**Kick-off: under-sink automatic grease separator**

Restaurants and canteens block their drains with fat. They need a unit that stands under the kitchen sink, takes the fat out of the waste water by itself and collects it for staff to carry away.

**Use**
- Steady flow is 500 L/h. The water must stay in the unit for at least 3 minutes so that fat can rise.
- Staff also empty a 50 L sink in one go, its surface up to 0.45 m above the unit. Nothing may overflow.
- Between daily emptyings it collects 1.5 L of fat and 3 L of food scraps. No strainer gap may be wider than 3 mm.
- Kitchen fat sets below about 40 °C. From a cold start at 20 °C the unit must be ready within 3 hours.
- Daily jobs are done from the front, without tools, with 50 N at most.
- For a wash-out, one person moves the unit out and drains it to the last 0.5 L. Hands must reach the inside.

**Fit**
- Space: 1,050 mm wide, 700 mm deep and 460 mm high, including pipes, controls and handles.
- The sink's waste ends in a union with an Rp2 socket facing down. The drain is a 50 mm bore hose on the left.
- The pipework should pass 32 mm throughout.
- Drain gas at 500 Pa must stay out of the kitchen.
- Supply: an earthed 230 V socket, 600 W at most.
- Empty mass: 45 kg at most, lifted by two people.

**Surroundings**
Greasy water up to 60 °C, detergents, and drips from the sink above.

**Making**
We plan 1,500 a year, at a middle price. The maker is a sheet-metal shop for kitchen equipment. It will not buy dedicated press tools for the sheet metal of this product, and its welders work by hand, so they must be able to reach every seam.

**Design reasoning**

Heights below are above the kitchen floor.

## How much water, and how high it may stand

Three minutes at 500 L/h is 25 L. A body 620 long, 450 deep and 315 high, with its underside at 75, leaves room for pipework on the left and controls in front. With the outlet's lower edge at 186, the section under water is 447 × 109.5 + 340 × 52/2 = 57,800 mm². Over 617 mm that is 35.7 L, less 2.4 L for the oil compartment: 33 L, or 4.0 minutes.

The emptying sink is the harder case. Three levels govern the layout:

- 186: at rest.
- 232: greatest flow. In the 50 mm outlet, 28 mm of depth, 12 of velocity head and 6 of entry loss make 46 mm (an estimate, to be tested).
- 250: the water would spill into the oil compartment.

## Choices that the levels and the low sink decide

| Question | Chosen | Alternative | Why it loses |
|---|---|---|---|
| Removing fat | Turning disc, wiped into a trough | Skimming by hand under the lid | The 439 mm lid swings up to about 830; the space is 460 high |
| | | Fixed overflow weir | The level moves 46 mm. Set for rest, it takes water in every surge; set for the surge, it takes no fat at rest |
| Inflow | 19 mm orifice, under 0.5 m of head: 0.61 × 284 mm² × 3.13 m/s = 1,950 L/h | 32 mm, as the brief asks | It sends 5,500 L/h; the outlet passes an estimated 3,300 before the water reaches 250 |
| Floor | Two slopes of 17° to a middle valley | Flat floor | The drain valve's 38 mm bore starts some 12 mm up, leaving over 3 L |
| Disc shaft | At 258, above the spill level | At the water line | Half the disc would dip, but the shaft seal would stand under water beside the electrics |

The valley uses the space between the casters and clears the kitchen floor by 23 mm.

## Calming the water and shutting out the drain

Water falls through the basket into a chamber at the right. A baffle 300 wide sends it down to 120; fat drifts round its ends and through a window from 170 to 240, which spans both water levels. The baffle hangs on two keyholes and lifts out.

At the left, a hood open only below reaches down to 100, so only bottom water leaves. Its 86 mm dip holds back 86 × 9.81 = 840 Pa of drain gas. An air valve in its cap stops the pipe siphoning the tank and unscrews for rodding.

## Lifting fat with a plastic disc

Oil clings to polyethylene while water runs off. The disc is 240 across and dips 48 mm at rest. A 200 mm disc would dip 28 and sweep half the wetted area; a much larger one would meet the lid, 10 mm above. Two nitrile blades wipe the faces into a trough falling at 6°, which drips into the oil box. The lowest point of the trough's slot is at 253, 67 mm above the outlet's edge.

The shaft runs in two acetal bushes behind a lip seal, all in one turned housing that also centres the motor. A leak hole ahead of the motor lets any seepage run down the wall to a one-way drain.

## Keeping fat liquid on 600 W

Warming 33 L by 22 K takes 3.0 MJ, or 1.7 hours at 500 W before losses. The same heater warms a flow of 500 L/h by only 0.9 K, so skimming is timed for quiet hours. A float switch 30 mm above the element stops heater and motor when the tank is drained; a thermal cut-out backs it up.

## Daily work from the front

The basket holds 4.3 L and comes right out as a drawer. Its 528 slots, 2 × 20 mm, give 20,700 mm² of opening. Two 25 N magnets shut it against a soft gasket that pushes back 2,320 mm² × 10 kPa = 23 N. Opening takes the remaining 27 N plus about 10 N of drag.

The oil box holds 2.15 L to the brim and stands on runners behind a 15 mm sill. One 25 N magnet holds its door.

## Pieces and how they are made

At 1,500 a year, laser and press brake need no dedicated tools.

| Pieces | Material | Process | What it asks of the shape |
|---|---|---|---|
| Tank, deck, liner, hood, baffle, rails, runners, oil box, trough | 304, 1.5 mm | Laser, brake, TIG (none on the loose baffle, only stud welds on the trough), passivate | One bend radius; reliefs at corners; reachable seams |
| Lid, oil door, control box | 304, 1.5 mm | As above, corners welded | Flanges meeting corner to corner |
| Drawer front, canopy, shelf; doubler, liner side, orifice plate | 304, 2.5 mm; 4 mm | Laser, some folded | Few bends |
| Caster pads; magnet strikes | 304, 6 mm; 430, 1.5 mm | Laser; pads drilled and tapped M5 | Flat plates; strikes of magnetic steel |
| Basket | 304, 1.5 mm | Turret punched, folded, corners welded | Slots clear of bends |
| Stubs, bosses, housing, hub, shaft | 304 | Turned; shaft journal ground | Both bush seats bored in one chucking |
| Handle pivots | 304 | Investment cast, pin hole reamed | Rounded corners |
| Handles | 304 rod, 8 mm | Bent | Inside radius of one diameter |
| Disc | HDPE, 8 mm | Routed | Plate faces left smooth |
| Gaskets, wiper | Nitrile foam, nitrile | Steel-rule die | Flat shapes |

Bought: casters, hinges, latches, lid stays, magnets, valve, tee, elbow, hose, gear motor, heater, sensors, controller, breaker, bushes and seal.

## Order of assembly

1. Weld the runners and the side plate with its shelf to the oil liner, and stubs, doubler, hood and handle pivots to the left end wall. Weld the liner into the shell, then the end wall and the drawer rails.
2. Weld inlet stub, orifice plate and handle pivots to the deck, whose sheet also forms the right end. Weld it on, then caster pads, shaft housing, bosses, control box base and canopy. Hang lid, control cover and door on their welded hinges, and weld on latches and lid stays; leak test and passivate.
3. Fit casters, heater, probe, float switch, shaft and motor.
4. Hang the baffle; fit disc and trough.
5. Wire the controls, with their cover swung open.
6. Fit gaskets, oil box and drawer.
7. Screw on valve, tee and tail; close the pipe loop with the hose and a ferrule clamp. Test earth and insulation, then run with water and oil.

## Check against the brief

| Target | Verdict |
|---|---|
| 3 minutes' hold | 4.0 on average at 500 L/h; the quickest water, and separation itself, to be tested. While a full sink empties, 45 L at 1,950 L/h gives only 1.4: if the buyer wants 3 there too, it takes a larger tank or a smaller orifice |
| 50 L sink, no overflow | To be tested with a clear drain; 18 mm margin estimated. **Missed** when the drain is blocked or the oil box full, and under 500 Pa of drain gas, which lifts the level by 51 mm: 232 + 51 = 283, against 250 |
| 1.5 L fat, 3 L scraps | Room for both: 2.15 L and 4.3 L. Fat lifted in a day to be tested |
| Gaps up to 3 mm | Met: 2 mm |
| Ready in 3 hours | To be tested; 1.7 before losses |
| Front access, no tools | Met: drawer and oil box come out forward; magnets alone hold the drawer and the oil door |
| 50 N by hand | By reckoning 37 N to pull the drawer, 47 N to lift it with 3 kg of scraps, 32 N to lift the full oil box, 29 N for the door; latches to be tested. The 47 is too near the limit for a guessed load: weigh it with wet scraps, and lighten the drawer if it is over |
| Moved out by one person | To be tested; four swivel casters |
| Last 0.5 L drained | Met on a level floor: about 0.3 L stays below the valve's 38 mm bore. A fall of 1% away from the drain makes it about 0.5, so the drain end must be turned downhill |
| Inside reachable | To be tested; the lid uncovers about 400 × 410, the inlet chamber is reached sideways |
| 1,050 × 700 × 460 | Met: 948 × 625 × 416, brake pedals turned outward |
| Rp2 socket, 50 mm hose | Met: R2 stub, 51 mm barbed tail |
| 32 mm passage | **Missed**: 19 at the orifice; past the basket 44 or more in use, 38 through the drain valve |
| 500 Pa drain gas | Met by the dip while the tank is filled: 840 Pa. **Missed** while it stands drained: no seal. A stopper for the hood's mouth must close it then, with the drain valve shut, and must keep the lid from closing, so that it isn't left in to block the outlet; how it holds and seals there from below has to be worked out, then tested at 500 Pa. Air valve to be tested |
| 600 W at 230 V | Met: 510 W |
| 45 kg empty | Estimated 37 kg; to be weighed |
| Heat, detergent, drips | To be tested |
| No press tools for the sheet metal | Met: laser, turret punch and brake |
| Seams within a welder's reach | To be tested on the first tank |
| Middle price | Not costed; pieces and bought parts must be priced before release |

Trade-offs, and what must change:

- The orifice makes a full sink take at least 1.5 minutes to empty, and it can clog. To pass 32 mm, the outlet and the 50 mm drain hose would have to carry 5,500 L/h below 250, and a full sink would cross the tank nearly three times as fast, with less time for its fat to rise: does the buyer want that larger outlet, or accept 19?
- The oil box has no level alarm, and a blocked drain overflows at the oil door. A float must shut the inlet between 232 and 250, so that the water stays in the sink, and a level switch must stop the skimmer before the box is full; how they clear basket and box has to be worked out, and the float must be tested with scraps in the water, the switch with set fat. Against drain gas the float only keeps the water in the sink; to let it through, the spill edge must rise above 283 or the outlet drop, with disc, shaft seal, heater, float switch, hold and gas seal reckoned anew.
- The carrying handles sit 175 from the front, in line with the centre of mass. At mid-depth they would be about 50 mm behind it, and the unit would tip forward when lifted. To make room, the lid's two latches stand 300 apart, near its corners. The unit is rolled, and lifted only empty.
- On an uneven floor two opposite casters can carry nearly everything. At the greatest flow, with fat and scraps, the unit weighs 37 + 45 + 4.5 = 86 kg. With the wheels swivelled the worst way, the front left caster bears an estimated 57% of it, or 49 kg. Casters for 40 kg would fall short by 9, so each is rated for 60.

The model below has no inlet float, level switch or hood stopper yet. I hold back its release until they are in, the spill edge is settled and the buyer has answered on the 32 mm and the 3 minutes.

design.py (build123d, millimetres) builds the pieces and their assembly, and ends with product, the parts list, where each made piece names the folder of its shop programs. Its other words: bodies: what moves as one, the first standing still; joins: how the copies of a body hold; joints: a tree, each at 0 in the pose drawn; stops: copies that meet at the end of a range; loops: pins that close a linkage; followers: pushed along until they touch; cables: drawn only; order: each copy with the way it comes from, and how far; show: about six seconds of the product at work; along: threaded on before the wire is fixed; pushed: stays until it is moved on; carries: the load of its use; yearly: how many are made in a year; spec: the ratings, loads, sizes and flows of such a product; aside: pushed off its place meanwhile. Part 1 of 3:

FILE: design.py
"""Under-sink automatic grease separator: strainer drawer, heated settling tank, disc skimmer and oil box."""

from math import acos, asin, cos, degrees, radians, sin, sqrt, tan

from build123d import *


# Sheet
T, BEND_R, SEAM = 1.5, 1.5, 0.2  # thickness, inside radius, gap left for a weld
MID, EDGE = T / 2, T + BEND_R
HEAVY, PLATE = 2.5, 4  # gauges for what a hand or the pipework bears on

# Tank
LENGTH, DEPTH, HEIGHT, BOTTOM = 620, 450, 315, 75
TOP, CENTRE = BOTTOM + HEIGHT, DEPTH / 2
FLAT_W, SUMP_ANGLE = 55, 17  # the floor falls from two flats to the drain
SUMP = (CENTRE - FLAT_W) * tan(radians(SUMP_ANGLE))
STEP_X, RIM_W = 441, 20
ORIFICE_D, ORIFICE_PLATE = 19, 120  # a full sink, 0.5 m above, sends 1,950 litres an hour through it
BAFFLE_Y, BAFFLE_Z, BAFFLE_W, BAFFLE_H, BAFFLE_LIP = 267, 120, 300, 180, 15
EAR_W, EAR_H, HANG_Z, NECK_D, STUD_HEAD_D, UNHOOK = 36, 48, 325, 6, 11, 12  # the baffle's keyholes and studs
WINDOW_Z, WINDOW_W, WINDOW_H = 205, 120, 70
HOOD_W, HOOD_D, HOOD_Z, HOOD_H, VENT_X = 100, 70, 100, 245, 44
DOUBLER_W, BACKING_W, BACKING_H = 140, 170, 90

# Lid
LID_L, LID_H, RETURN_W = STEP_X - 2, 24, 14
GASKET_T, GASKET_GAP = 6, 4  # free and squeezed; they are drawn free, in the middle of the gap
SQUEEZE = GASKET_T - GASKET_GAP
RIM = TOP - LID_H - GASKET_GAP
HINGE_L, LEAF_W, KNUCKLE_R, HINGE_PITCH = 50, 19, 3, 294
LID_AXIS, LID_OPEN = Vector(STEP_X - 1, 0, TOP + KNUCKLE_R), 95  # open, it clears the inlet pipe

# Folding lid stays
STAY_X, STAY_L, STAY_W, STAY_T, STAY_PLAY, STAY_DROP, STAY_FOOT_L, RIVET_D = 260, 144, 14, 2, 0.2, 11, 60, 5
STAY_LOW, STAY_HIGH = Vector(STAY_X, 0, RIM - T - STAY_DROP), Vector(STAY_X, 0, TOP - T - STAY_DROP)
STAY_FOLD = degrees(asin((STAY_HIGH - STAY_LOW).length / 2 / STAY_L))
STAY_KNEE = 2 * degrees(acos((LID_AXIS + (STAY_HIGH - LID_AXIS).rotate(Axis.Y, LID_OPEN) - STAY_LOW).length / 2 / STAY_L))

# Toggle latch: x stands out from the wall, z points to the keeper, the loop's bar is at z = 0
LATCH_PITCH, LATCH_Z, LOOP_WIRE, LOOP_W = 300, 375, 3, 20  # the front one clears the handle
LATCH_BAR, LATCH_PIVOT = Vector(3.3, 0, 0), Vector(9, 0, -28)
LATCH_CRANK, OVER_CENTRE, LEVER_LIFT, LOOP_SWING = 14, 6, 80, 120  # lift and swing free the keeper
LATCH_EYE_Z = -66
LEVER_ENDS = (175, 175, 103)  # the lid's levers meet their keepers, the cover's the door tab
LATCH_PIN = LATCH_PIVOT + (LATCH_PIVOT - LATCH_BAR).normalized().rotate(Axis.Y, OVER_CENTRE) * LATCH_CRANK

# Carrying handles
ROD_D, ROD_R, GRIP_BORE, GRIP_D, GRIP_L = 8, 12, 7.8, 12, 96
BAIL_SPAN, BAIL_DROP, BAIL_TAIL, BAIL_HOLE, BAIL_Y, BAIL_Z = 124, 39, 5, 3.4, 175, 324  # in line with the centre of mass
FOOT_W, FOOT_H, FOOT_T, POST_D, POST_L = 14, 56, 5, 18, 28
FORK_W, FORK_L, FORK_ROOF, PIN_D, PIN_L, PIN_X, PIN_Z = 9.2, 15, 5, 3, 16, 20, -1.5

# Strainer drawer
DRAWER_W, DRAWER_H = 158, 107
DRAWER_X, DRAWER_Z = LENGTH - DRAWER_W / 2, TOP - DRAWER_H / 2
PULL_SPAN, PULL_OUT, PULL_RISE = 104, 43, 3
BASKET_W, BASKET_H, BASKET_L, RAIL_W, RAIL_PLAY, SLOT_PLAY = 130, 80, 433, 14, 2.5, 2  # the rails lie outside the slot's edges
RAIL_WINDOWS, RAIL_PITCH, RAIL_WINDOW_L, RAIL_WINDOW_H = 5, 84, 60, 50
DRAWER_GASKET_T, DRAWER_GAP, DRAWER_RIM, CATCH_PITCH = 3, 2, 5, 70
MESH_L, MESH_W, MESH_PITCH, MESH_ROWS = 20, 2, (25, 5.5), 66  # strainer slots
MESH_FLOOR, MESH_SIDE, MESH_Y, MESH_Z = 4, 2, 232, 35  # columns, and the middle of the fields
BASKET_Z = DRAWER_Z - BASKET_H / 2

# Oil compartment
DOOR_X, DOOR_Z, DOOR_W, DOOR_H, DOOR_D, DOOR_GAP = 10, 80, 195, 269, 14, 1
BARREL_D, BARREL_L, BARREL_OFF, BARREL_PITCH = 9, 52, 5.5, 188
TAB_X, TAB_OUT, TAB_W, TAB_H = 155, 20, 28, 48
LINER_X, LINER_D, LINER_Z, LINER_H = 180, 140, 90, 245
HATCH_X, HATCH_W, SILL_H = 94, 156, 15  # drips stay behind the sill
RUNNER_L, RUNNER_W, RUNNER_H, RUNNER_TOE = 132, 22, 12, 1  # their mouth is wider than the hatch, and they close in toward the back
OIL_PLAY, OIL_D, OIL_H, OIL_HANDLE_H, OIL_HANDLE_LAP = 4, 134, 115, 40, 25
OIL_W, OIL_HANDLE_SPAN = HATCH_W - 2 * OIL_PLAY, OIL_D - 2 * T - ROD_D
MAGNET_D, MAGNET_L, MAGNET_X, STRIKE_W, STRIKE_H = 16, 11, 193, 18, 30

# Skimmer. The water rests at z = 186 and rises to 232 at the greatest flow; it would spill at 250, below the shaft
SHAFT_X, SHAFT_Z, DISC_Y, DISC_D, DISC_T = 310, 258, 75, 240, 8
SHAFT_D, LEAD_D, LEAD_L, SEAL_D, SEAL_L = 11.98, 11, 1.5, 22, 7  # journal 12 h8, lead-in and seat for a seal to DIN 3760
BORE_D, NOSE_D, FLAT_DEPTH, FLAT_L, SCREW_L = 9, 8.97, 0.8, 8, 12  # the shaft's end, which passes the lip untouched
HEAD_D, HEAD_L, JAW_W, JAW_L, TANG_W, END_PLAY = 18, 10, 4.2, 7, 4, 0.8
HOUSING_D, HOUSING_L, COLLAR_D, COLLAR_L, RECESS_L, LEAK_D = 28, 56, 44, 8, 19.6, 3
SEAT_D, BUSH_D, BUSH_BORE, BUSH_L, FLANGE_D, FLANGE_T = 14, 14.08, 12.06, 12, 20, 1  # 14 H7 for flanged bushes to ISO 3547, their bore as pressed in
HUB_D, HUB_L, HUB_PCD, PIN_OUT, PIN_HOLE = 38, 12, 26, 7, 3.5
HUB_HOLES = list(PolarLocations(HUB_PCD / 2, 2))
MOTOR_D, MOTOR_L, MOTOR_DROP, MOTOR_PITCH, MOTOR_SHAFT_D, GEARBOX_W, GEARBOX_T = 42, 28, 40, 34, 8, 46, 18
HEAD_Y = RECESS_L - COLLAR_L - FLANGE_T - END_PLAY
JOURNAL_L, NOSE_L = DISC_Y - DISC_T / 2 - HUB_L - HEAD_Y, HUB_L + DISC_T - 1
SHAFT_L, FLAT_Z = JOURNAL_L + NOSE_L + SCREW_L, JOURNAL_L + HUB_L / 2
TROUGH_W, TROUGH_H, TROUGH_L, TROUGH_FROM, TROUGH_FALL, TROUGH_RISE, TROUGH_SLOT = 58, 16, 122, 54, 6, 8, 22
TROUGH_PLAY, SHELF_L, SHELF_W, SHELF_LEG, SHELF_STUD, SHELF_SLOT, SHELF_ADJUST = 1, 36, 40, 20, 26, 7, 3
WIPER_T, WIPER_L, WIPER_W, WIPER_PRESS = 2, 78, 51, 0.8
STRIP_W, STRIP_L, STRIP_PITCH, STRIP_SPAN = 17, 74, 50, 36
SLOT_L = round(sqrt((DISC_D / 2) ** 2 - TROUGH_RISE**2)) - TROUGH_FROM
M4_CLEAR, M5_CLEAR, STUD_FLANGE_D, STUD_FLANGE, SHIM_T = 4.5, 5.5, 9, 1, 0.5  # stud flange and shim stop the strips, the wiper squeezed by a quarter

# Heater and probe bosses: G1 and G1/4 to ISO 228
HEATER_AT, PROBE_AT = (395, 142), (350, 145)
FLOAT_AT, FLOAT_STEM, FLOAT_SEAL, FLOAT_PIVOT = (334, 172), 10, 1.5, -17  # it stops the heater while water still covers it
G1, G1_PITCH, G1_4, G1_4_PITCH = 33.25, 2.309, 13.16, 1.337
G1_L, G1_4_L, G1_SEAL, G1_4_SEAL = 18, 12, 3.25, 2  # thread lengths to ISO 1179, and their bonded seals
HEATER_BOSS_D, PROBE_BOSS_D, BOSS_L, BOSS_STEP = 44, 22, 18, 2

# Control box
BOX_X, BOX_Z, BOX_W, BASE_H, BASE_D, BASE_RIM = 337, 220, 204, 250, 28, 15
COVER_H, COVER_D, KNEE_H, SLOPE = 244, 87, 156, 40
COVER_Y, COVER_LATCH_Y = -BASE_D - GASKET_GAP, -19
COVER_HINGE_PITCH = 150
CANOPY_W, CANOPY_OUT, CANOPY_H, CANOPY_R = 208, 135, 12, 5
BUTTON_HOLE, BUTTON_UP, STOP_X, START_X = 22.3, 58, -72, -24  # 22 mm devices to IEC 60947-5-1
CUTOUT, CONTROLLER_X, CONTROLLER_UP = 68, 38, 49  # 72 x 72 case to IEC 61554
DIN_X, DIN_Z, DIN_L, DIN_PITCH, SPACER_L = 286, 156, 72, 58, 20  # 35 mm rail to EN 60715, off the warm wall and whatever runs down it
LOOM_D, LOOM_UP, LOOM_WIRES, SLACK_X, SLACK_Z = 9, 7.5, 9, 416, 265  # the slack stands between controller and gasket
GLAND_X, GLAND_Y, GLAND_HOLE, WEEP_X, WEEP_D = 28, -12, 12.2, SHAFT_X - BOX_X, 8

# Pipework: R2 taper threads in Rp2 sockets to ISO 7-1, wrenched tight on PTFE tape; they are drawn at the gauge diameter
R2, R2_PITCH, R2_TAPER, R2_GAUGE, R2_L, R2_IN = 59.6, 2.309, 1 / 16, 16, 22, 19  # it goes in a turn and a third past hand-tight
INLET_AT, OUTLET_Z, DRAIN_Z = (521, 358), 211, 56
STUB_L, SPIGOT_D, RING_L, SOCKET_L, PIPE_BORE = 26, 56, 5, 23, 50
HOSE_ID, HOSE_OD, HOSE_FROM, HOSE_L, OUTLET_L, BEAD_D, BEAD_L = 57, 65, 14, 117, 46, 59, 6
FERRULE_D, FERRULE_BORE, FERRULE_NECK, FERRULE_RIM, FERRULE_CONE = 64, 47.6, 52, 2.85, 20  # clamp joint to ISO 2852
FERRULE_GASKET_T, FERRULE_GAP, GROOVE_D, GROOVE_R = 2, 1.6, 56.5, 1.2  # the gasket, free and squeezed, and the groove for its bead
BAND_D, BAND_H, BAND_GAP, BAND_EAR, BAND_BOLT, BAND_PIN = 74, 13, 2, 4, 42, 40.5
VALVE_X, VALVE_L, TEE_L, BRANCH_H, ELBOW_R = -58, 146, 104, 46, 55
VALVE_MOUTH = VALVE_X + STUB_L - R2_IN
TEE_X = -(STUB_L + VALVE_L - 2 * R2_IN + TEE_L / 2)
TAIL_L, TAIL_D, TAIL_BORE, TAIL_CONE = 62, 51, 44, 8
BARB_W, BARB_DEPTH, BARBS = 2, 1, (13, 20, 27)  # grooves, from the tip
RIB_COUNT, RIB_FIRST, RIB_PITCH, CLIP_IN = 6, 30, 9, 12

# Casters
CASTER_X, CASTER_Y, WHEEL_D, TRAIL, CASTER_PLATE_T = 55, 28, 50, 28, 2.5
PAD_L, PAD_W, PAD_T, PAD_HOLES = 66, 50, 6, (48, 36)
PEDAL_AT, PEDAL_L, PEDAL_DOWN = (-12, 0, -15.5), 54, 8
AXLE_Z = WHEEL_D / 2 - (BOTTOM - PAD_T)

SIDES = (-1, 1)
UP, DOWN = (Align.CENTER, Align.CENTER, Align.MIN), (Align.CENTER, Align.CENTER, Align.MAX)
FLOOR_LINE = [(MID, BOTTOM + MID), (FLAT_W, BOTTOM + MID), (CENTRE, BOTTOM + MID - SUMP),
              (DEPTH - FLAT_W, BOTTOM + MID), (DEPTH - MID, BOTTOM + MID)]
TANK_LINE = [(MID, TOP), *FLOOR_LINE, (DEPTH - MID, TOP)]
LINER_LINE = [(0, -MID), (LINER_D - MID, -MID), (LINER_D - MID, LINER_H + MID), (0, LINER_H + MID)]
OIL_LINE = [(MID, OIL_H), (MID, MID), (OIL_D - MID, MID), (OIL_D - MID, OIL_H)]
PANEL = Plane((0, -COVER_D, KNEE_H), x_dir=(1, 0, 0), z_dir=(0, -cos(radians(SLOPE)), sin(radians(SLOPE))))
TROUGH = Pos(SHAFT_X, DISC_Y, SHAFT_Z) * Rot(0, -TROUGH_FALL, 0) * Pos(-TROUGH_FROM, 0, TROUGH_RISE)
SHELF = TROUGH * Pos(TROUGH_FROM + (LINER_X - PLATE - SHAFT_X) / cos(radians(TROUGH_FALL)) + (TROUGH_RISE - T) * tan(radians(TROUGH_FALL)), 0, -T)
WIPER_STUDS = [(-STRIP_L / 2 + a * STRIP_PITCH / 2, b * STRIP_SPAN / 2) for a in (-1, 1) for b in (-1, 1)]


def folded(*line, gauge=T):
    """Section of a sheet whose middle follows the line, with an inside radius of one thickness at each corner."""
    with BuildSketch() as section:
        with BuildLine():
            FilletPolyline(*line, radius=1.5 * gauge)
        trace(line_width=gauge)
    return section.sketch


def inside(line):
    """The plate that closes the end of a folded sheet."""
    with BuildSketch() as end:
        Polygon(*line, align=None)
        add(folded(*line), mode=Mode.SUBTRACT)
    return end.faces().sort_by(SortBy.AREA)[-1]


def tray(length, width, height):
    """A floor on z = 0 with four flanges that meet corner to corner for welding."""
    with BuildPart() as part:
        for plane, span, run in ((Plane.XZ, length, width), (Plane.YZ, width, length)):
            side = span / 2 - MID
            with BuildSketch(plane):
                add(folded((-side, height), (-side, MID), (side, MID), (side, height)))
            extrude(amount=run / 2 - EDGE, both=True)
            with BuildSketch(plane), Locations((-side, (height + EDGE) / 2), (side, (height + EDGE) / 2)):
                Rectangle(T, height - EDGE)
            extrude(amount=run / 2 - T - SEAM, both=True)
    return part.part


def plate(length, width, thickness, radius=2):
    with BuildPart() as part:
        with BuildSketch():
            RectangleRounded(length, width, radius)
        extrude(amount=thickness)
    return part.part


def frame(length, width, rim, thickness):
    with BuildPart() as part:
        with BuildSketch():
            RectangleRounded(length, width, 3)
            RectangleRounded(length - 2 * rim, width - 2 * rim, 2, mode=Mode.SUBTRACT)
        extrude(amount=thickness)
    return part.part


def turned(*outline):
    """A round body about z from its (radius, z) outline."""
    with BuildPart() as part:
        with BuildSketch(Plane.XZ):
            Polygon(*outline, align=None)
        revolve(axis=Axis.Z)
    return part.part


def ring(bore, d, height):
    return turned((bore / 2, 0), (d / 2, 0), (d / 2, height), (bore / 2, height))


def staple(span, reach, tail):
    """A U of rod: its legs start at z = tail, its bar lies along y at z = -reach."""
    with BuildPart() as part:
        with BuildLine(Plane.YZ) as path:
            FilletPolyline((-span / 2, tail), (-span / 2, -reach), (span / 2, -reach), (span / 2, tail), radius=ROD_R)
        with BuildSketch(Plane.XY.offset(tail)), Locations((0, -span / 2)):
            Circle(ROD_D / 2)
        sweep(path=path.line)
    return part.part


# ---- Tank

def make_tank_shell():
    rim_end = STEP_X - RIM_W
    with BuildPart() as part:
        with BuildSketch(Plane.YZ):
            add(folded(*TANK_LINE))
        extrude(amount=LENGTH)
        with BuildSketch(Plane.XZ):  # the walls step down under the lid, with a relief beside the rim
            Polygon((0, TOP), (0, RIM - EDGE), (rim_end, RIM - EDGE), (rim_end, RIM - EDGE - T), (rim_end + T, RIM - EDGE - T),
                    (rim_end + T, RIM), (STEP_X, RIM), (STEP_X, TOP), align=None)
        extrude(amount=-DEPTH, mode=Mode.SUBTRACT)
        fillet(part.edges().filter_by(Axis.Y).group_by(Axis.Z)[-1], EDGE)
        with BuildSketch(Plane.YZ):
            add(folded((RIM_W, RIM - MID), (MID, RIM - MID), *FLOOR_LINE, (DEPTH - MID, RIM - MID), (DEPTH - RIM_W, RIM - MID)))
        extrude(amount=rim_end)
        with BuildSketch(Plane.XZ):
            with Locations((HATCH_X, LINER_Z + (SILL_H + LINER_H) / 2)):
                RectangleRounded(HATCH_W, LINER_H - SILL_H, 1)
            with Locations((DRAWER_X, DRAWER_Z + SLOT_PLAY / 2)):  # its sill is level with the rails
                RectangleRounded(BASKET_W + 2 * SLOT_PLAY, BASKET_H + SLOT_PLAY, BEND_R)
            for at, d in (((SHAFT_X, SHAFT_Z), HOUSING_D), (HEATER_AT, HEATER_BOSS_D - 2 * BOSS_STEP), (PROBE_AT, PROBE_BOSS_D - 2 * BOSS_STEP), (FLOAT_AT, FLOAT_STEM)):
                with Locations(at):
                    Circle((d + SEAM) / 2)
        extrude(amount=-T, mode=Mode.SUBTRACT)
    return part.part


def make_end_wall():
    flange = DEPTH - 2 * RIM_W
    with BuildPart() as part:
        with BuildSketch(Plane.YZ) as wall:
            add(inside([(MID, RIM - T), *FLOOR_LINE, (DEPTH - MID, RIM - T)]))
            fillet(wall.vertices().group_by(Axis.Y)[-1], BEND_R)
            with Locations((CENTRE, RIM)):
                Rectangle(flange + 2 * T, 2 * (EDGE + T), mode=Mode.SUBTRACT)
            with Locations((CENTRE, OUTLET_Z), (CENTRE, DRAIN_Z)):
                Circle((SPIGOT_D + SEAM) / 2, mode=Mode.SUBTRACT)
        extrude(amount=T)
        with BuildSketch(Plane.XZ.offset(-CENTRE)):
            add(folded((MID, RIM - RIM_W), (MID, RIM - MID), (RIM_W, RIM - MID)))
        extrude(amount=flange / 2, both=True)
    return part.part


def make_drain_doubler():
    """Stands between floor and hood, and takes the leverage of the valve from the drain stub."""
    with BuildPart() as part:
        with BuildSketch():
            add(inside(TANK_LINE))
            with Locations((CENTRE, HOOD_Z)):
                Rectangle(DOUBLER_W, HOOD_Z, align=(Align.CENTER, Align.MAX), mode=Mode.INTERSECT)
            with Locations((CENTRE, DRAIN_Z)):
                Circle(PIPE_BORE / 2, mode=Mode.SUBTRACT)
        extrude(amount=PLATE)
    return part.part


def make_handle_backing():
    """Stiffens the right wall behind its handle, as the oil liner, the hood and the rim stiffen the left."""
    return plate(BACKING_W, BACKING_H, HEAVY, 10)


def make_deck():
    """Gasket ledge, step, deck and right end wall in one sheet."""
    with BuildPart() as part:
        with BuildSketch(Plane.XZ.offset(-CENTRE)):
            add(folded((STEP_X - RIM_W, RIM - MID), (STEP_X + MID, RIM - MID), (STEP_X + MID, TOP - MID),
                       (LENGTH - MID, TOP - MID), (LENGTH - MID, RIM)))
        extrude(amount=CENTRE - T, both=True)
        with BuildSketch(Plane.YZ.offset(LENGTH)):
            add(inside([(MID, RIM), *FLOOR_LINE, (DEPTH - MID, RIM)]))
        extrude(amount=-T)
        with Locations((*INLET_AT, TOP)):
            Hole((SPIGOT_D + SEAM) / 2, T)
    return part.part


def make_flow_control():
    """Holds the inflow to what the outlet carries off, and stiffens the deck under the inlet."""
    with BuildPart() as part:
        add(plate(ORIFICE_PLATE, ORIFICE_PLATE, PLATE, 10))
        Hole(ORIFICE_D / 2)
    return part.part


def make_inlet_baffle():
    """Sends the inflow down; fat drifts on round its ends and through the window. It hangs on two keyholes and lifts out for cleaning."""
    with BuildPart() as part:
        with BuildSketch(Plane.XZ):
            add(folded((MID, BAFFLE_H), (MID, MID), (BAFFLE_LIP, MID)))
        extrude(amount=BAFFLE_W / 2, both=True)
        with BuildSketch(Plane.YZ), Locations([(s * RAIL_PITCH, BAFFLE_H) for s in SIDES]):
            RectangleRounded(EAR_W, 2 * EAR_H, 5)
        extrude(amount=T)
        with BuildSketch(Plane.YZ):
            with Locations((0, WINDOW_Z - BAFFLE_Z)):
                RectangleRounded(WINDOW_W, WINDOW_H, 10)
            with Locations([(s * RAIL_PITCH, HANG_Z - BAFFLE_Z - UNHOOK) for s in SIDES]):
                Circle(STUD_HEAD_D / 2 + 1)
                with Locations((0, (UNHOOK - 0.5) / 2)):
                    SlotCenterToCenter(UNHOOK - 0.5, NECK_D + 1, rotation=90)
        extrude(amount=T, mode=Mode.SUBTRACT)
    return part.part

def make_outlet_hood():
    """Open below only: clear water rises in it, and its dip of 86 seals the drain's gas from the tank."""
    side = HOOD_W / 2 - MID
    with BuildPart() as part:
        with BuildSketch():
            add(folded((0, -side), (HOOD_D - MID, -side), (HOOD_D - MID, side), (0, side)))
        extrude(amount=HOOD_H)
    return part.part


def make_hood_cap():
    """Shuts the hood. The valve in its boss lets air in against siphoning but none out, and unscrews for rodding."""
    with BuildPart() as part:
        with BuildSketch() as outline:
            Rectangle(HOOD_D, HOOD_W, align=(Align.MIN, Align.CENTER))
            fillet(outline.vertices().group_by(Axis.X)[-1], EDGE)
            with Locations((VENT_X, 0)):
                Circle((HEATER_BOSS_D + SEAM) / 2 - BOSS_STEP, mode=Mode.SUBTRACT)
        extrude(amount=T)
    return part.part

def make_drawer_rail():
    """Its windows let the sides of the basket drain."""
    half = BASKET_H / 2 + RAIL_PLAY / 2 + MID
    with BuildPart() as part:
        with BuildSketch(Plane.XZ):
            add(folded((RAIL_W, -half), (-MID, -half), (-MID, half), (RAIL_W, half)))
        extrude(amount=CENTRE - T, both=True)
        with BuildSketch(Plane.YZ), Locations((0, MESH_Z + MID - half)), GridLocations(RAIL_PITCH, 0, RAIL_WINDOWS, 1):
            RectangleRounded(RAIL_WINDOW_L, RAIL_WINDOW_H, 5)
        extrude(amount=-T, mode=Mode.SUBTRACT)
    return part.part


def make_oil_liner():
    with BuildPart() as part:
        with BuildSketch(Plane.YZ):
            add(folded(*LINER_LINE))
        extrude(amount=LINER_X - T)
    return part.part


def make_liner_side():
    """The trough lies on the sill of its window; the room above the trough vents the tank."""
    with BuildPart() as part:
        with BuildSketch():
            add(inside(LINER_LINE))
            with Locations((DISC_Y - T, SHELF.position.Z - LINER_Z)):
                RectangleRounded(TROUGH_W + 2 * TROUGH_PLAY, TROUGH_H + 2 * EDGE, EDGE, align=(Align.CENTER, Align.MIN), mode=Mode.SUBTRACT)
        extrude(amount=PLATE)
    return part.part


def make_oil_box_runner():
    """Stands on the liner's floor, carries the box level with the sill, and guides it."""
    with BuildPart() as part:
        with BuildSketch(Plane.XZ):
            add(folded((-MID, RUNNER_H), (-MID, -MID), (RUNNER_W, -MID), (RUNNER_W, -SILL_H)))
        extrude(amount=RUNNER_L / 2, both=True)
    return part.part


def make_caster_pad():
    with BuildPart() as part:
        add(plate(PAD_L, PAD_W, PAD_T, 4))
        with GridLocations(*PAD_HOLES, 2, 2):
            Hole(5 / 2)  # M5
    return part.part


def make_threaded_stub():
    with BuildPart() as part:
        Cylinder(R2 / 2, STUB_L, align=UP)
        chamfer(part.edges().sort_by(Axis.Z)[-1], 2)
        Cylinder(SPIGOT_D / 2, T, align=DOWN)
        Hole(PIPE_BORE / 2)
    return part.part


def make_outlet_stub():
    with BuildPart() as part:
        add(turned((0, 0), (R2 / 2, 0), (R2 / 2, RING_L), (HOSE_ID / 2, RING_L), (HOSE_ID / 2, OUTLET_L - BEAD_L - 3),
                   (BEAD_D / 2, OUTLET_L - BEAD_L), (BEAD_D / 2, OUTLET_L - 4), (HOSE_ID / 2 - 1, OUTLET_L), (0, OUTLET_L)))
        Cylinder(SPIGOT_D / 2, T, align=DOWN)
        Hole(PIPE_BORE / 2)
    return part.part


def make_hose_tail():
    with BuildPart() as part:
        add(turned((0, -R2_IN), (R2 / 2, -R2_IN), (R2 / 2, R2_L - R2_IN), (TAIL_D / 2, TAIL_CONE), (TAIL_D / 2, TAIL_L), (0, TAIL_L)))
        chamfer(part.edges().sort_by(Axis.Z)[0], 2)
        chamfer(part.edges().sort_by(Axis.Z)[-1], 1)
        with BuildSketch(Plane.XZ), Locations([(TAIL_D / 2, TAIL_L - z) for z in BARBS]):
            Rectangle(2 * BARB_DEPTH, BARB_W)
        revolve(axis=Axis.Z, mode=Mode.SUBTRACT)
        Hole(TAIL_BORE / 2)
    return part.part


def boss(d, thread):
    with BuildPart() as part:
        Cylinder(d / 2, BOSS_L, align=UP)
        chamfer(part.edges().sort_by(Axis.Z)[-1], 0.5)
        Cylinder(d / 2 - BOSS_STEP, T, align=DOWN)
        Hole(thread / 2)
    return part.part


def make_heater_boss():
    return boss(HEATER_BOSS_D, G1)


def make_probe_boss():
    return boss(PROBE_BOSS_D, G1_4)


def make_handle_pivot(drilled=True):
    """The roof of the fork stops the bail when the tank is carried."""
    with BuildPart() as fork:
        Box(2 * FORK_L, FORK_W, POST_D, align=DOWN)
        fillet(fork.edges(), 0.8)
    with BuildPart() as part:
        with BuildSketch(Plane.YZ):
            RectangleRounded(FOOT_W, FOOT_H, 2)
        extrude(amount=FOOT_T)
        with BuildSketch(Plane.YZ):
            Circle(POST_D / 2)
        extrude(amount=POST_L)
        fillet(part.edges().sort_by(Axis.X)[-1], 1)
        with Locations((POST_L, 0, FORK_ROOF)):
            add(fork.part, mode=Mode.SUBTRACT)
        if drilled:
            with Locations(Pos(PIN_X, 0, PIN_Z) * Rot(90, 0, 0)):
                Hole(PIN_D / 2)
    return part.part


def make_bail():
    with BuildPart() as part:
        add(staple(BAIL_SPAN, BAIL_DROP, BAIL_TAIL))
        with Locations(Rot(90, 0, 0)):
            Hole(BAIL_HOLE / 2)
    return part.part


# ---- Lid, drawer, door and oil box

def make_lid():
    """Upside down; the returns of its front and back bear on the gasket."""
    side = DEPTH / 2 - MID
    with BuildPart() as part:
        add(tray(LID_L, DEPTH, LID_H - EDGE))
        with BuildSketch(Plane.YZ):
            add(folded((side, LID_H / 2), (side, LID_H - MID), (DEPTH / 2 - RETURN_W, LID_H - MID)))
            mirror(about=Plane.YZ)
        extrude(amount=LID_L / 2 - T - SEAM, both=True)
        with Locations((0, 0, LID_H)), GridLocations(LID_L - T, 0, 2, 1):
            Box(T, DEPTH - 2 * (T + SEAM), EDGE, align=DOWN)
    return part.part


def make_lid_strip():
    """Carries the sealing face across the ends of the lid."""
    with BuildPart() as part:
        Box(RETURN_W, DEPTH - 2 * RETURN_W, T, align=UP)
    return part.part


def make_lid_gasket():
    return frame(LID_L, DEPTH, RIM_W - 2, GASKET_T)


def make_basket(perforated=True):
    side, back = BASKET_W / 2 - MID, BASKET_L - MID
    with BuildPart() as part:
        with BuildSketch(Plane.XZ):
            add(folded((-side, BASKET_H), (-side, MID), (side, MID), (side, BASKET_H)))
        extrude(amount=EDGE - BASKET_L)
        with BuildSketch(Plane.YZ):
            add(folded((0, MID), (back, MID), (back, BASKET_H)))
        extrude(amount=BASKET_W / 2 - EDGE, both=True)
        if perforated:
            walls = [(Plane((s * side, MESH_Y, MESH_Z), (0, 0, 1), (1, 0, 0)), MESH_SIDE) for s in SIDES]
            for plane, columns in ((Plane((0, MESH_Y, MID)), MESH_FLOOR), *walls):
                with BuildSketch(plane), GridLocations(*MESH_PITCH, columns, MESH_ROWS):
                    SlotOverall(MESH_L, MESH_W)
                extrude(amount=T, both=True, mode=Mode.SUBTRACT)
    return part.part


def make_drawer_front():
    with BuildPart() as part:
        add(plate(DRAWER_W, DRAWER_H, HEAVY))
        with Locations((0, PULL_RISE)), GridLocations(PULL_SPAN, 0, 2, 1):
            Hole((ROD_D + SEAM) / 2)
    return part.part


def make_drawer_handle():
    return staple(PULL_SPAN, PULL_OUT, 0)


def make_drawer_gasket():
    """Narrow, so that the magnets pull twice as hard as it pushes back."""
    beyond = 2 * (SLOT_PLAY + 1 + DRAWER_RIM)
    return frame(BASKET_W + beyond, BASKET_H + beyond, DRAWER_RIM, DRAWER_GASKET_T)


def make_oil_door():
    return tray(DOOR_W, DOOR_H, DOOR_D)


def make_door_tab():
    with BuildPart() as part:
        with BuildSketch():
            add(folded((HEAVY / 2, 0), (HEAVY / 2, HEAVY / 2 - TAB_OUT), (TAB_W, HEAVY / 2 - TAB_OUT), gauge=HEAVY))
        extrude(amount=TAB_H / 2, both=True)
        fillet(part.edges().filter_by(Axis.Y).group_by(Axis.X)[-1], 2)
    return part.part


def make_strike_plate():
    return plate(STRIKE_W, STRIKE_H, T)


def make_oil_box():
    with BuildPart() as part:
        with BuildSketch(Plane.YZ):
            add(folded(*OIL_LINE))
        extrude(amount=OIL_W / 2, both=True)
    return part.part


def make_oil_box_side():
    with BuildPart() as part:
        with BuildSketch():
            add(inside(OIL_LINE))
        extrude(amount=MID, both=True)
    return part.part


def make_oil_box_handle():
    """Bridges the box over its middle, so that it hangs level from a whole hand."""
    return staple(OIL_HANDLE_SPAN, OIL_HANDLE_H, OIL_HANDLE_LAP)


# ---- Skimmer

def make_bearing_housing():
    """The seal sits at the wet end; the collar centres and carries the motor, and a hole under it lets a leak run down the wall."""
    with BuildPart() as part:
        Cylinder(COLLAR_D / 2, COLLAR_L, align=UP)
        Cylinder(HOUSING_D / 2, HOUSING_L, align=DOWN)
        chamfer([part.edges().sort_by(Axis.Z)[i] for i in (0, -1)], 0.5)
        for end, depth in ((Pos(0, 0, COLLAR_L), RECESS_L), (Pos(0, 0, -HOUSING_L) * Rot(180, 0, 0), SEAL_L + FLANGE_T)):
            with Locations(end):
                CounterBoreHole(SEAT_D / 2, SEAL_D / 2, depth)
        rims = part.edges().filter_by(GeomType.CIRCLE).group_by(SortBy.RADIUS)
        chamfer([*rims[0], *[rims[1].sort_by(Axis.Z)[i] for i in (0, -1)]], 0.5)
        with GridLocations(MOTOR_PITCH, 0, 2, 1):
            Hole(4 / 2)  # M4
        with Locations(Pos(0, 0, COLLAR_L / 2) * Rot(90, 0, 0)):
            Cylinder(LEAK_D / 2, COLLAR_D, align=UP, mode=Mode.SUBTRACT)
    return part.part


def make_skimmer_shaft():
    """The slot in its head takes the motor's tang with play; beyond the journal come the hub's seat with a flat, and M5 for the wing nut."""
    with BuildPart() as part:
        add(turned((0, -HEAD_L), (HEAD_D / 2, -HEAD_L), (HEAD_D / 2, 0), (SHAFT_D / 2, 0), (SHAFT_D / 2, JOURNAL_L - LEAD_L), (LEAD_D / 2, JOURNAL_L),
                   (NOSE_D / 2, JOURNAL_L), (NOSE_D / 2, JOURNAL_L + NOSE_L), (5 / 2, JOURNAL_L + NOSE_L), (5 / 2, SHAFT_L), (0, SHAFT_L)))
        chamfer([part.edges().sort_by(Axis.Z)[i] for i in (0, -1)], 0.5)
        with Locations((0, 0, -HEAD_L)):
            Box(HEAD_D, JAW_W, JAW_L, align=UP, mode=Mode.SUBTRACT)
        with Locations((0, -NOSE_D / 2, FLAT_Z)):
            Box(NOSE_D, 2 * FLAT_DEPTH, FLAT_L, mode=Mode.SUBTRACT)
    return part.part


def make_disc_hub():
    """Stays on the shaft; two pins in its face drive the disc."""
    with BuildPart() as part:
        Cylinder(HUB_D / 2, HUB_L, align=DOWN)
        chamfer(part.edges().filter_by(GeomType.CIRCLE), 0.5)
        Hole(BORE_D / 2)
        with Locations(HUB_HOLES):
            Hole(PIN_D / 2)
        with Locations(Pos(0, 0, -HUB_L / 2) * Rot(90, 0, 0)):
            Cylinder(5 / 2, HUB_D, align=UP, mode=Mode.SUBTRACT)  # M5
    return part.part


def make_skimmer_disc():
    """Pulls off for washing, once its wing nut is off and the trough is drawn back."""
    with BuildPart() as part:
        Cylinder(DISC_D / 2, DISC_T, align=UP)
        Hole((BORE_D + SEAM) / 2)
        with Locations(HUB_HOLES):
            Hole(PIN_HOLE / 2)
    return part.part


def make_disc_washer():
    """Spreads the wing nut's load, under which the plastic would creep."""
    return ring(M5_CLEAR, HUB_D, HEAVY)


def make_trough():
    """Slides in through the oil door until the wiper meets the disc's rim; the low end of its slot stands 67 above the outlet's edge."""
    side = TROUGH_W / 2 - MID
    with BuildPart() as part:
        with BuildSketch(Plane.YZ):
            add(folded((-side, TROUGH_H), (-side, -MID), (side, -MID), (side, TROUGH_H)))
        extrude(amount=-TROUGH_L)
        with BuildSketch():
            RectangleRounded(2 * (SLOT_L + SHELF_ADJUST + 1), TROUGH_SLOT, 2)
        extrude(amount=-T, mode=Mode.SUBTRACT)
    return part.part


def make_trough_shelf():
    """Its open slot takes the trough's stud, so that the wing nut need only be slackened."""
    fall = radians(TROUGH_FALL)
    corner = Vector(-tan(radians(45) + fall / 2), -1) * HEAVY / 2
    with BuildPart() as part:
        with BuildSketch(Plane.XZ):
            add(folded((-SHELF_L, corner.Y), corner, corner - Vector(sin(fall), cos(fall)) * SHELF_LEG, gauge=HEAVY))
        extrude(amount=SHELF_W / 2, both=True)
        with BuildSketch():
            SlotCenterPoint((-SHELF_L, 0), (SHELF_ADJUST - SHELF_STUD, 0), SHELF_SLOT)
        extrude(amount=-HEAVY, mode=Mode.SUBTRACT)
    return part.part


def make_wiper():
    """Two blades in one fork, which the faces of the disc bend down; its holes pass over the studs' flanges."""
    with BuildPart() as part:
        with BuildSketch():
            RectangleRounded(WIPER_L, WIPER_W, 2, align=(Align.MAX, Align.CENTER))
            RectangleRounded(2 * SLOT_L, DISC_T - 2 * WIPER_PRESS, 0.5, mode=Mode.SUBTRACT)
            with Locations(WIPER_STUDS):
                Circle((STUD_FLANGE_D + 0.5) / 2, mode=Mode.SUBTRACT)
        extrude(amount=WIPER_T)
    return part.part


def make_wiper_strip():
    """Overhangs the trough's slot, so that the blade under it bends down, the way the disc runs."""
    with BuildPart() as part:
        add(plate(STRIP_L, STRIP_W, T))
        with GridLocations(STRIP_PITCH, 0, 2, 1):
            Hole(M4_CLEAR / 2)
    return part.part


# ---- Control box

def make_control_base():
    with BuildPart() as part:
        add(tray(BOX_W, BASE_H, BASE_D))
        with BuildSketch():
            RectangleRounded(BOX_W - 2 * BASE_RIM, BASE_H - 2 * BASE_RIM, 3)
        extrude(amount=T, mode=Mode.SUBTRACT)
        for x, d in ((GLAND_X, GLAND_HOLE), (WEEP_X, WEEP_D)):  # underneath: the cord, and a one-way drain in case a seal leaks
            with Locations(Pos(x, BASE_H / 2, BASE_D + GLAND_Y) * Rot(90, 0, 0)):
                Hole(d / 2, T)
    return part.part


def make_control_gasket():
    return frame(BOX_W, BASE_H, BASE_RIM, GASKET_T)


def make_control_cover():
    """The origin is the middle of its lower rear edge."""
    front, top, side = MID - COVER_D, COVER_H - MID, BOX_W / 2 - MID
    knee = KNEE_H - MID * tan(radians(SLOPE / 2))
    brow = (front + (top - knee) * tan(radians(SLOPE)), top)
    line = [(0, MID), (front, MID), (front, knee), brow, (0, top)]
    with BuildPart() as part:
        with BuildSketch(Plane.YZ):
            add(folded(*line))
        extrude(amount=BOX_W / 2 - T - SEAM, both=True)
        with Locations([(s * BOX_W / 2, -COVER_D, 0) for s in SIDES]):  # corner reliefs
            Box(2 * EDGE, 2 * EDGE, KNEE_H, align=UP, mode=Mode.SUBTRACT)
        with Locations(PANEL), GridLocations(BOX_W, 0, 2, 1):
            Box(2 * EDGE, 2 * EDGE, 2 * EDGE, mode=Mode.SUBTRACT)
        with BuildSketch(Plane.YZ.offset(side - MID)):
            Polygon(*line, align=None)
            offset(amount=-MID - SEAM, kind=Kind.INTERSECTION)
            with Locations((-COVER_D / 2, 0)):
                Rectangle(COVER_D - 2 * EDGE, 2 * COVER_H, mode=Mode.INTERSECT)
        wall = extrude(amount=T)
        with BuildSketch(Plane.XY.offset(EDGE)):
            add(folded((0, front), (side, front), (side, -COVER_D / 2)))
        corner = extrude(amount=KNEE_H - EDGE - EDGE * tan(radians(SLOPE / 2)))
        with BuildSketch(Plane.XY.offset(T + SEAM)):
            add(folded((side, -2 * EDGE), (side, -MID), (BOX_W / 2 - RETURN_W, -MID)))
        seal_face = extrude(amount=COVER_H - 2 * (T + SEAM))
        mirror([wall, corner, seal_face], about=Plane.YZ)
        with BuildSketch(PANEL):
            with Locations((STOP_X, BUTTON_UP), (START_X, BUTTON_UP)):
                Circle(BUTTON_HOLE / 2)
            with Locations((CONTROLLER_X, CONTROLLER_UP)):
                RectangleRounded(CUTOUT, CUTOUT, 0.8)
        extrude(amount=-T, mode=Mode.SUBTRACT)
    return part.part


def make_canopy():
    with BuildPart() as part:
        with BuildSketch(Plane.YZ):
            add(folded((-HEAVY / 2, 0), (-HEAVY / 2, CANOPY_H - HEAVY / 2), (-CANOPY_OUT, CANOPY_H - HEAVY / 2), gauge=HEAVY))
        extrude(amount=CANOPY_W / 2, both=True)
        fillet(part.edges().filter_by(Axis.Z).group_by(Axis.Y)[0], CANOPY_R)
    return part.part


# ---- Bought hardware

def make_hinge_leaf(moving):
    """Butt hinge about y; the fixed leaf lies to +x and carries the pin."""
    knuckle = HINGE_L / 3
    with BuildPart() as part:
        with Locations((0, 0, MID - KNUCKLE_R)):
            Box(LEAF_W, HINGE_L, T, align=(Align.MAX if moving else Align.MIN, Align.CENTER, Align.CENTER))
        Cylinder(KNUCKLE_R + 0.3, HINGE_L, rotation=(90, 0, 0), mode=Mode.SUBTRACT)
        for y in [0] if moving else [-knuckle, knuckle]:
            with Locations((0, y, 0)):
                Cylinder(KNUCKLE_R, knuckle - 0.2, rotation=(90, 0, 0))
            with Locations((-2 if moving else 2, y, MID - KNUCKLE_R)):
                Box(4, knuckle - 0.2, T)
        Cylinder(1.6 if moving else 1.5, HINGE_L - 0.2, rotation=(90, 0, 0), mode=Mode.SUBTRACT if moving else Mode.ADD)
    return part.part


def make_barrel(moving):
    """Weld-on hinge about z; each half has a rib toward the face that it is welded to."""
    with BuildPart() as part:
        Cylinder(BARREL_D / 2, BARREL_L / 2, align=UP if moving else DOWN)
        Box(BARREL_OFF, 3, BARREL_L / 2, align=(Align.MIN, Align.CENTER, Align.MIN if moving else Align.MAX))
        Cylinder(2.55 if moving else 2.5, 19 if moving else 18, align=UP, mode=Mode.SUBTRACT if moving else Mode.ADD)
    return part.part


def rivet():
    """The pivot of a stay's link, which lies just under z = 0."""
    grip = STAY_T + 2 * STAY_PLAY
    return turned((0, 0), (RIVET_D / 2, 0), (RIVET_D / 2, -grip), (4, -grip), (4, -grip - 1), (0, -grip - 1))


def make_stay_foot():
    with BuildPart() as part:
        with BuildSketch(Plane.YZ):
            add(folded((-STAY_W / 2, MID), (STAY_DROP - MID, MID), (STAY_DROP - MID, RIM_W - 1)))
        extrude(amount=STAY_FOOT_L / 2, both=True)
        add(rivet())
    return part.part


def make_stay_link():
    with BuildPart() as part:
        with BuildSketch():
            SlotCenterPoint((STAY_L / 2, 0), (0, 0), STAY_W)
            with Locations((0, 0), (STAY_L, 0)):
                Circle(RIVET_D / 2 + 0.05, mode=Mode.SUBTRACT)
        extrude(amount=STAY_T / 2, both=True)
    return part.part

def make_stay_arm():
    """Carries the knee, and the lug that stops the link just short of straight."""
    with BuildPart() as part:
        add(make_stay_link())
        with Locations(Pos(STAY_L, 0, -STAY_T / 2) * Rot(0, 0, STAY_KNEE)):
            add(rivet())
            with Locations((3, -1, 0)):
                Box(18, STAY_W + 2, STAY_T, align=UP)
            with Locations((10, -STAY_W / 2 - 1, 0)):
                Box(4, 2, STAY_T + STAY_PLAY, align=DOWN)
    return part.part

def make_latch_base():
    with BuildPart() as part:
        with Locations((MID, 0, LATCH_PIVOT.Z - 18)):
            Box(T, 12, 52)
        with BuildSketch(Plane.XZ), Locations((0, LATCH_EYE_Z)):  # eye for a locking pin
            RectangleRounded(18, 8, 1.4, align=(Align.MIN, Align.CENTER))
            with Locations((14.5, 0)):
                Circle(1.5, mode=Mode.SUBTRACT)
        extrude(amount=MID, both=True)
        with Locations(LATCH_PIVOT):
            Cylinder(3.5, 12, rotation=(90, 0, 0))
            Box(LATCH_PIVOT.X, 12, 5, align=(Align.MAX, Align.CENTER, Align.CENTER))
            Cylinder(1.5, 16, rotation=(90, 0, 0))
    return part.part


def make_latch_lever():
    with BuildPart() as part:
        with BuildSketch(Plane.XZ):
            with Locations((LATCH_PIVOT.X, LATCH_PIVOT.Z)):
                Circle(5)
            Polygon((14, -28), (4, -28), (0, -50), (0, -54), (6, -62), (8, -75), (10, -75), (14, -48), align=None)
            with Locations((LATCH_PIVOT.X, LATCH_PIVOT.Z), (LATCH_PIN.X, LATCH_PIN.Z)):
                Circle(1.55, mode=Mode.SUBTRACT)
        extrude(amount=8, both=True)
        with BuildSketch(Plane.XZ):  # pressed hollow
            Polygon((15, -20), (-1, -20), (-1, -75), (8.5, -75), (12.7, -48), (12.7, -34), (15, -34), align=None)
        extrude(amount=6.2, both=True, mode=Mode.SUBTRACT)
        with Locations((10, 0, LATCH_EYE_Z)):
            Box(10, 2.5, 12, mode=Mode.SUBTRACT)
    return part.part


def make_latch_loop():
    reach = LATCH_PIN - LATCH_BAR
    with BuildPart() as part:
        with BuildLine(Plane((LATCH_BAR + LATCH_PIN) / 2, x_dir=(0, 1, 0), z_dir=(-reach.Z, 0, reach.X))) as path:
            FilletPolyline(*[(a * (LOOP_W + 2) / 2, b * reach.length / 2) for a, b in ((1, 1), (-1, 1), (-1, -1), (1, -1))], radius=2.5, close=True)
        with BuildSketch(Plane(LATCH_BAR, z_dir=(0, 1, 0))):
            Circle(LOOP_WIRE / 2)
        sweep(path=path.wire())
    return part.part


def make_keeper():
    # The hook is drawn 0.1 off the loop, which really bears on it and springs as it passes centre
    with BuildPart() as part:
        with BuildSketch(Plane.XZ):
            Polygon((0, 11), (0, -3.1), (6.4, -3.1), (6.4, 3), (4.9, 3), (4.9, -1.6), (1.5, -1.6), (1.5, 11), align=None)
        extrude(amount=6, both=True)
    return part.part


def make_caster_plate():
    with BuildPart() as part:
        with BuildSketch():
            RectangleRounded(PAD_L - 4, PAD_W - 2, 5)
            with GridLocations(*PAD_HOLES, 2, 2):
                Circle(5.5 / 2, mode=Mode.SUBTRACT)
        extrude(amount=-CASTER_PLATE_T)
        add(turned((0, 0), (4, 0), (4, -12.1), (8, -12.1), (8, -14), (0, -14)))
    return part.part


def make_caster_fork():
    with BuildPart() as part:
        with BuildSketch(Plane.XZ):
            with Locations((-TRAIL, AXLE_Z)):
                Circle(7)
            with Locations((0, -11)):
                Rectangle(30, 2)
            make_hull()
        extrude(amount=13, both=True)
        Box(100, 22, 100, mode=Mode.SUBTRACT)
        add(turned((4.1, -CASTER_PLATE_T), (17, -CASTER_PLATE_T), (21, -6), (21, -12), (4.1, -12)))
        with Locations(Pos(-TRAIL, 0, AXLE_Z) * Rot(90, 0, 0)):
            Cylinder(3, 26)
        with Locations(Pos(PEDAL_AT) * Rot(90, 0, 0)):
            Cylinder(1.5, 26)
    return part.part


def make_caster_brake():
    with BuildPart() as part:
        Box(PEDAL_L, 21.6, 2, align=(Align.MAX, Align.CENTER, Align.CENTER))
        with Locations(Rot(90, 0, 0)):
            Cylinder(3, 21.6)
            Hole(1.55)
    return part.part


def make_caster_wheel():
    with BuildPart() as part:
        Cylinder(WHEEL_D / 2, 21.6)
        fillet(part.edges().filter_by(GeomType.CIRCLE), 4)
        Hole(3.05)
    return part.part


def make_valve_body():
    """About z, with the ball at the origin and the stem along -y."""
    mouth, end = VALVE_MOUTH, VALVE_MOUTH + VALVE_L
    with BuildPart() as part:
        add(turned((R2 / 2, mouth), (32, mouth), (32, -21), (35, -19), (35, 37), (R2 / 2, 38), (R2 / 2, end), (PIPE_BORE / 2, end),
                   (PIPE_BORE / 2, 38), (19, 30), (19, mouth + SOCKET_L + 2), (R2 / 2, mouth + SOCKET_L)))
        with BuildSketch(Plane.XY.offset(mouth)):  # wrench flats
            RegularPolygon(33, 8, major_radius=False, rotation=22.5)
            Circle(31, mode=Mode.SUBTRACT)
        extrude(amount=-21 - mouth)
        with BuildSketch(Plane.XZ.offset(25)):
            Circle(14)
        extrude(amount=28)
        with BuildSketch(Plane.XZ.offset(53)), Locations((0, -10)):  # stop pin
            Circle(2)
        extrude(amount=3)
        Sphere(30.1, mode=Mode.SUBTRACT)
        Cylinder(6.05, 60, rotation=(90, 0, 0), align=UP, mode=Mode.SUBTRACT)
    return part.part


def make_valve_lever():
    """Ball, stem, lever and nut."""
    with BuildPart() as part:
        Sphere(30)
        Cylinder(6, 67, rotation=(90, 0, 0), align=UP)
        Hole(19)
        with BuildSketch(Plane.XZ.offset(53.2)):
            Circle(14.5)
            SlotArc(Edge.make_circle(10, start_angle=270, end_angle=360), 4.1, mode=Mode.SUBTRACT)
        extrude(amount=3)
        with BuildSketch(Plane.XZ.offset(56.2)):
            RegularPolygon(9, 6)
        extrude(amount=8)
        with BuildSketch(Plane.YZ):
            Polygon((-53.2, 8), (-53.2, 22), (-70, 46), (-70, 168), (-73, 168), (-73, 45), (-56.2, 21), (-56.2, 8), align=None)
        extrude(amount=9.5, both=True)
    return part.part


def make_valve_grip():
    with BuildPart() as part:
        with BuildSketch(Plane.XZ.offset(68.5)) as sleeve, Locations((0, 114)):
            Rectangle(23, 122)
            fillet(sleeve.vertices().group_by(Axis.Y)[-1], 7)
        extrude(amount=6)
        with Locations((0, -71.5, 168)):  # pushed tight on the lever
            Box(18.92, 2.92, 120, align=DOWN, mode=Mode.SUBTRACT)
    return part.part


def cone_of_ferrule(d):
    """How far the back of a ferrule lies from its face, at that diameter."""
    return FERRULE_RIM + (FERRULE_D - d) / 2 * tan(radians(FERRULE_CONE))


def ferrule(d, bore):
    """Its face lies on z = 0; behind the neck it widens to a pipe of these sizes."""
    with BuildPart() as part:
        add(turned((FERRULE_BORE / 2, 0), (FERRULE_D / 2, 0), (FERRULE_D / 2, FERRULE_RIM), (FERRULE_NECK / 2, cone_of_ferrule(FERRULE_NECK)),
                   (FERRULE_NECK / 2, 7), (d / 2, 10), (bore / 2, 10), (FERRULE_BORE / 2, 7)))
        Torus(GROOVE_D / 2, GROOVE_R, mode=Mode.SUBTRACT)
    return part.part


def make_ferrule_gasket():
    with BuildPart() as part:
        with BuildSketch(Plane.XZ):
            with Locations(((FERRULE_D + FERRULE_BORE) / 4, 0)):
                Rectangle((FERRULE_D - FERRULE_BORE) / 2, FERRULE_GASKET_T)
            with Locations((GROOVE_D / 2, 0)):
                SlotCenterToCenter(FERRULE_GAP, 2 * GROOVE_R - 0.1, rotation=90)
        revolve(axis=Axis.Z)
    return part.part


def make_tee():
    reach = TEE_L / 2
    with BuildPart() as part:
        with Locations(Rot(0, 90, 0), Rot(0, -90, 0)):
            add(turned((0, 0), (32, 0), (32, reach - 9), (35, reach - 8), (35, reach), (0, reach)))
        Cylinder(31, BRANCH_H - 10, align=UP)
        with Locations(Pos(0, 0, BRANCH_H) * Rot(180, 0, 0)):
            add(ferrule(62, PIPE_BORE))
        with Locations(Rot(0, 90, 0), Rot(0, -90, 0)):
            add(turned((0, 0), (26, 0), (26, reach - SOCKET_L), (R2 / 2, reach - SOCKET_L), (R2 / 2, reach), (0, reach)), mode=Mode.SUBTRACT)
        Cylinder(PIPE_BORE / 2, BRANCH_H - 10, align=UP, mode=Mode.SUBTRACT)
    return part.part


def make_elbow():
    rise = OUTLET_Z - DRAIN_Z - BRANCH_H - FERRULE_GAP
    with BuildPart() as part:
        with BuildLine(Plane.XZ) as path:
            FilletPolyline((0, 10), (0, rise), (ELBOW_R + 34, rise), radius=ELBOW_R)
        with BuildSketch(Plane.XY.offset(10)):
            Circle(HOSE_ID / 2)
            Circle(PIPE_BORE / 2, mode=Mode.SUBTRACT)
        sweep(path=path.line)
        add(ferrule(HOSE_ID, PIPE_BORE))
        with Locations(Pos(ELBOW_R + 30, 0, rise) * Rot(0, 90, 0)):  # hose bead
            Torus(BEAD_D / 2 - 2, 2)
    return part.part


def make_ferrule_band():
    """One half of the hinged clamp that closes the loop of pipes; its screw wedges the ferrules together."""
    lip, root = [(d / 2, FERRULE_GAP / 2 + cone_of_ferrule(d)) for d in (FERRULE_NECK + 4, FERRULE_D + 2)]
    half = [root, lip, (lip[0], BAND_H / 2), (BAND_D / 2 - 2, BAND_H / 2), (BAND_D / 2, BAND_H / 2 - 2)]
    with BuildPart() as part:
        add(turned(*half, *[(r, -z) for r, z in reversed(half)]))
        split(bisect_by=Plane.XZ.offset(BAND_GAP / 2))
        with BuildSketch(Plane.XZ.offset(BAND_GAP / 2)), Locations((BAND_BOLT, 0)):  # ear
            RectangleRounded(14, 9, 2)
            Circle(M4_CLEAR / 2, mode=Mode.SUBTRACT)
        extrude(amount=BAND_EAR)
        with BuildSketch(), Locations((-BAND_PIN, 0)):  # knuckle
            Circle(3)
            Polygon((0, -3), (5, -6), (5, -1), (0, -1), align=None)
            Circle(PIN_D / 2, mode=Mode.SUBTRACT)
        extrude(amount=4)
    return part.part


def make_hose():
    with BuildPart() as part:
        Cylinder(HOSE_OD / 2, HOSE_L, align=UP)
        with Locations([(0, 0, RIB_FIRST + RIB_PITCH * i) for i in range(RIB_COUNT)]):  # the ribs of its reinforcing wire
            Torus(HOSE_OD / 2 - 1, 3)
        Hole(HOSE_ID / 2)
    return part.part


def make_hose_clip():
    with BuildPart() as part:
        Cylinder(HOSE_OD / 2 + 0.5, 12)
        with Locations(Pos(HOSE_OD / 2 + 4, 0, 0) * Rot(90, 0, 0)):
            Cylinder(4.5, 16)
            with BuildSketch(Plane((HOSE_OD / 2 + 4, 8, 0), z_dir=(0, 1, 0))):
                RegularPolygon(4, 6)
        extrude(amount=6)
        Hole(HOSE_OD / 2 - 0.3)
    return part.part


# ---- Bought electrical and drive parts

def make_motor():
    """The flat gearbox lies on z = 0 with its output at the origin; the motor hangs below, clear of the buttons."""
    with BuildPart() as part:
        with BuildSketch():
            SlotCenterPoint((0, -MOTOR_DROP / 2), (0, 0), GEARBOX_W)
            with GridLocations(MOTOR_PITCH, 0, 2, 1):
                Circle(M4_CLEAR / 2, mode=Mode.SUBTRACT)
        extrude(amount=GEARBOX_T)
        with Locations((0, -MOTOR_DROP, GEARBOX_T)):
            Cylinder(MOTOR_D / 2, MOTOR_L, align=UP)
        Cylinder(SEAL_D / 2 - 0.05, 2, align=DOWN)
        add(turned((0, -2), (4.05, -2), (4.05, 10), (5.6, 10), (5.6, 12.2), (0, 12.2)), mode=Mode.SUBTRACT)
    return part.part


def make_motor_shaft():
    r, tip = MOTOR_SHAFT_D / 2, HEAD_L - JAW_L - HEAD_Y - COLLAR_L
    with BuildPart() as part:
        add(turned((0, tip), (r, tip), (r, 10.1), (5.5, 10.1), (5.5, 12.1), (0, 12.1)))
        with Locations([(0, s * (TANG_W / 2 + r), tip) for s in SIDES]):
            Box(2 * r, 2 * r, JAW_L + 1, align=UP, mode=Mode.SUBTRACT)
    return part.part
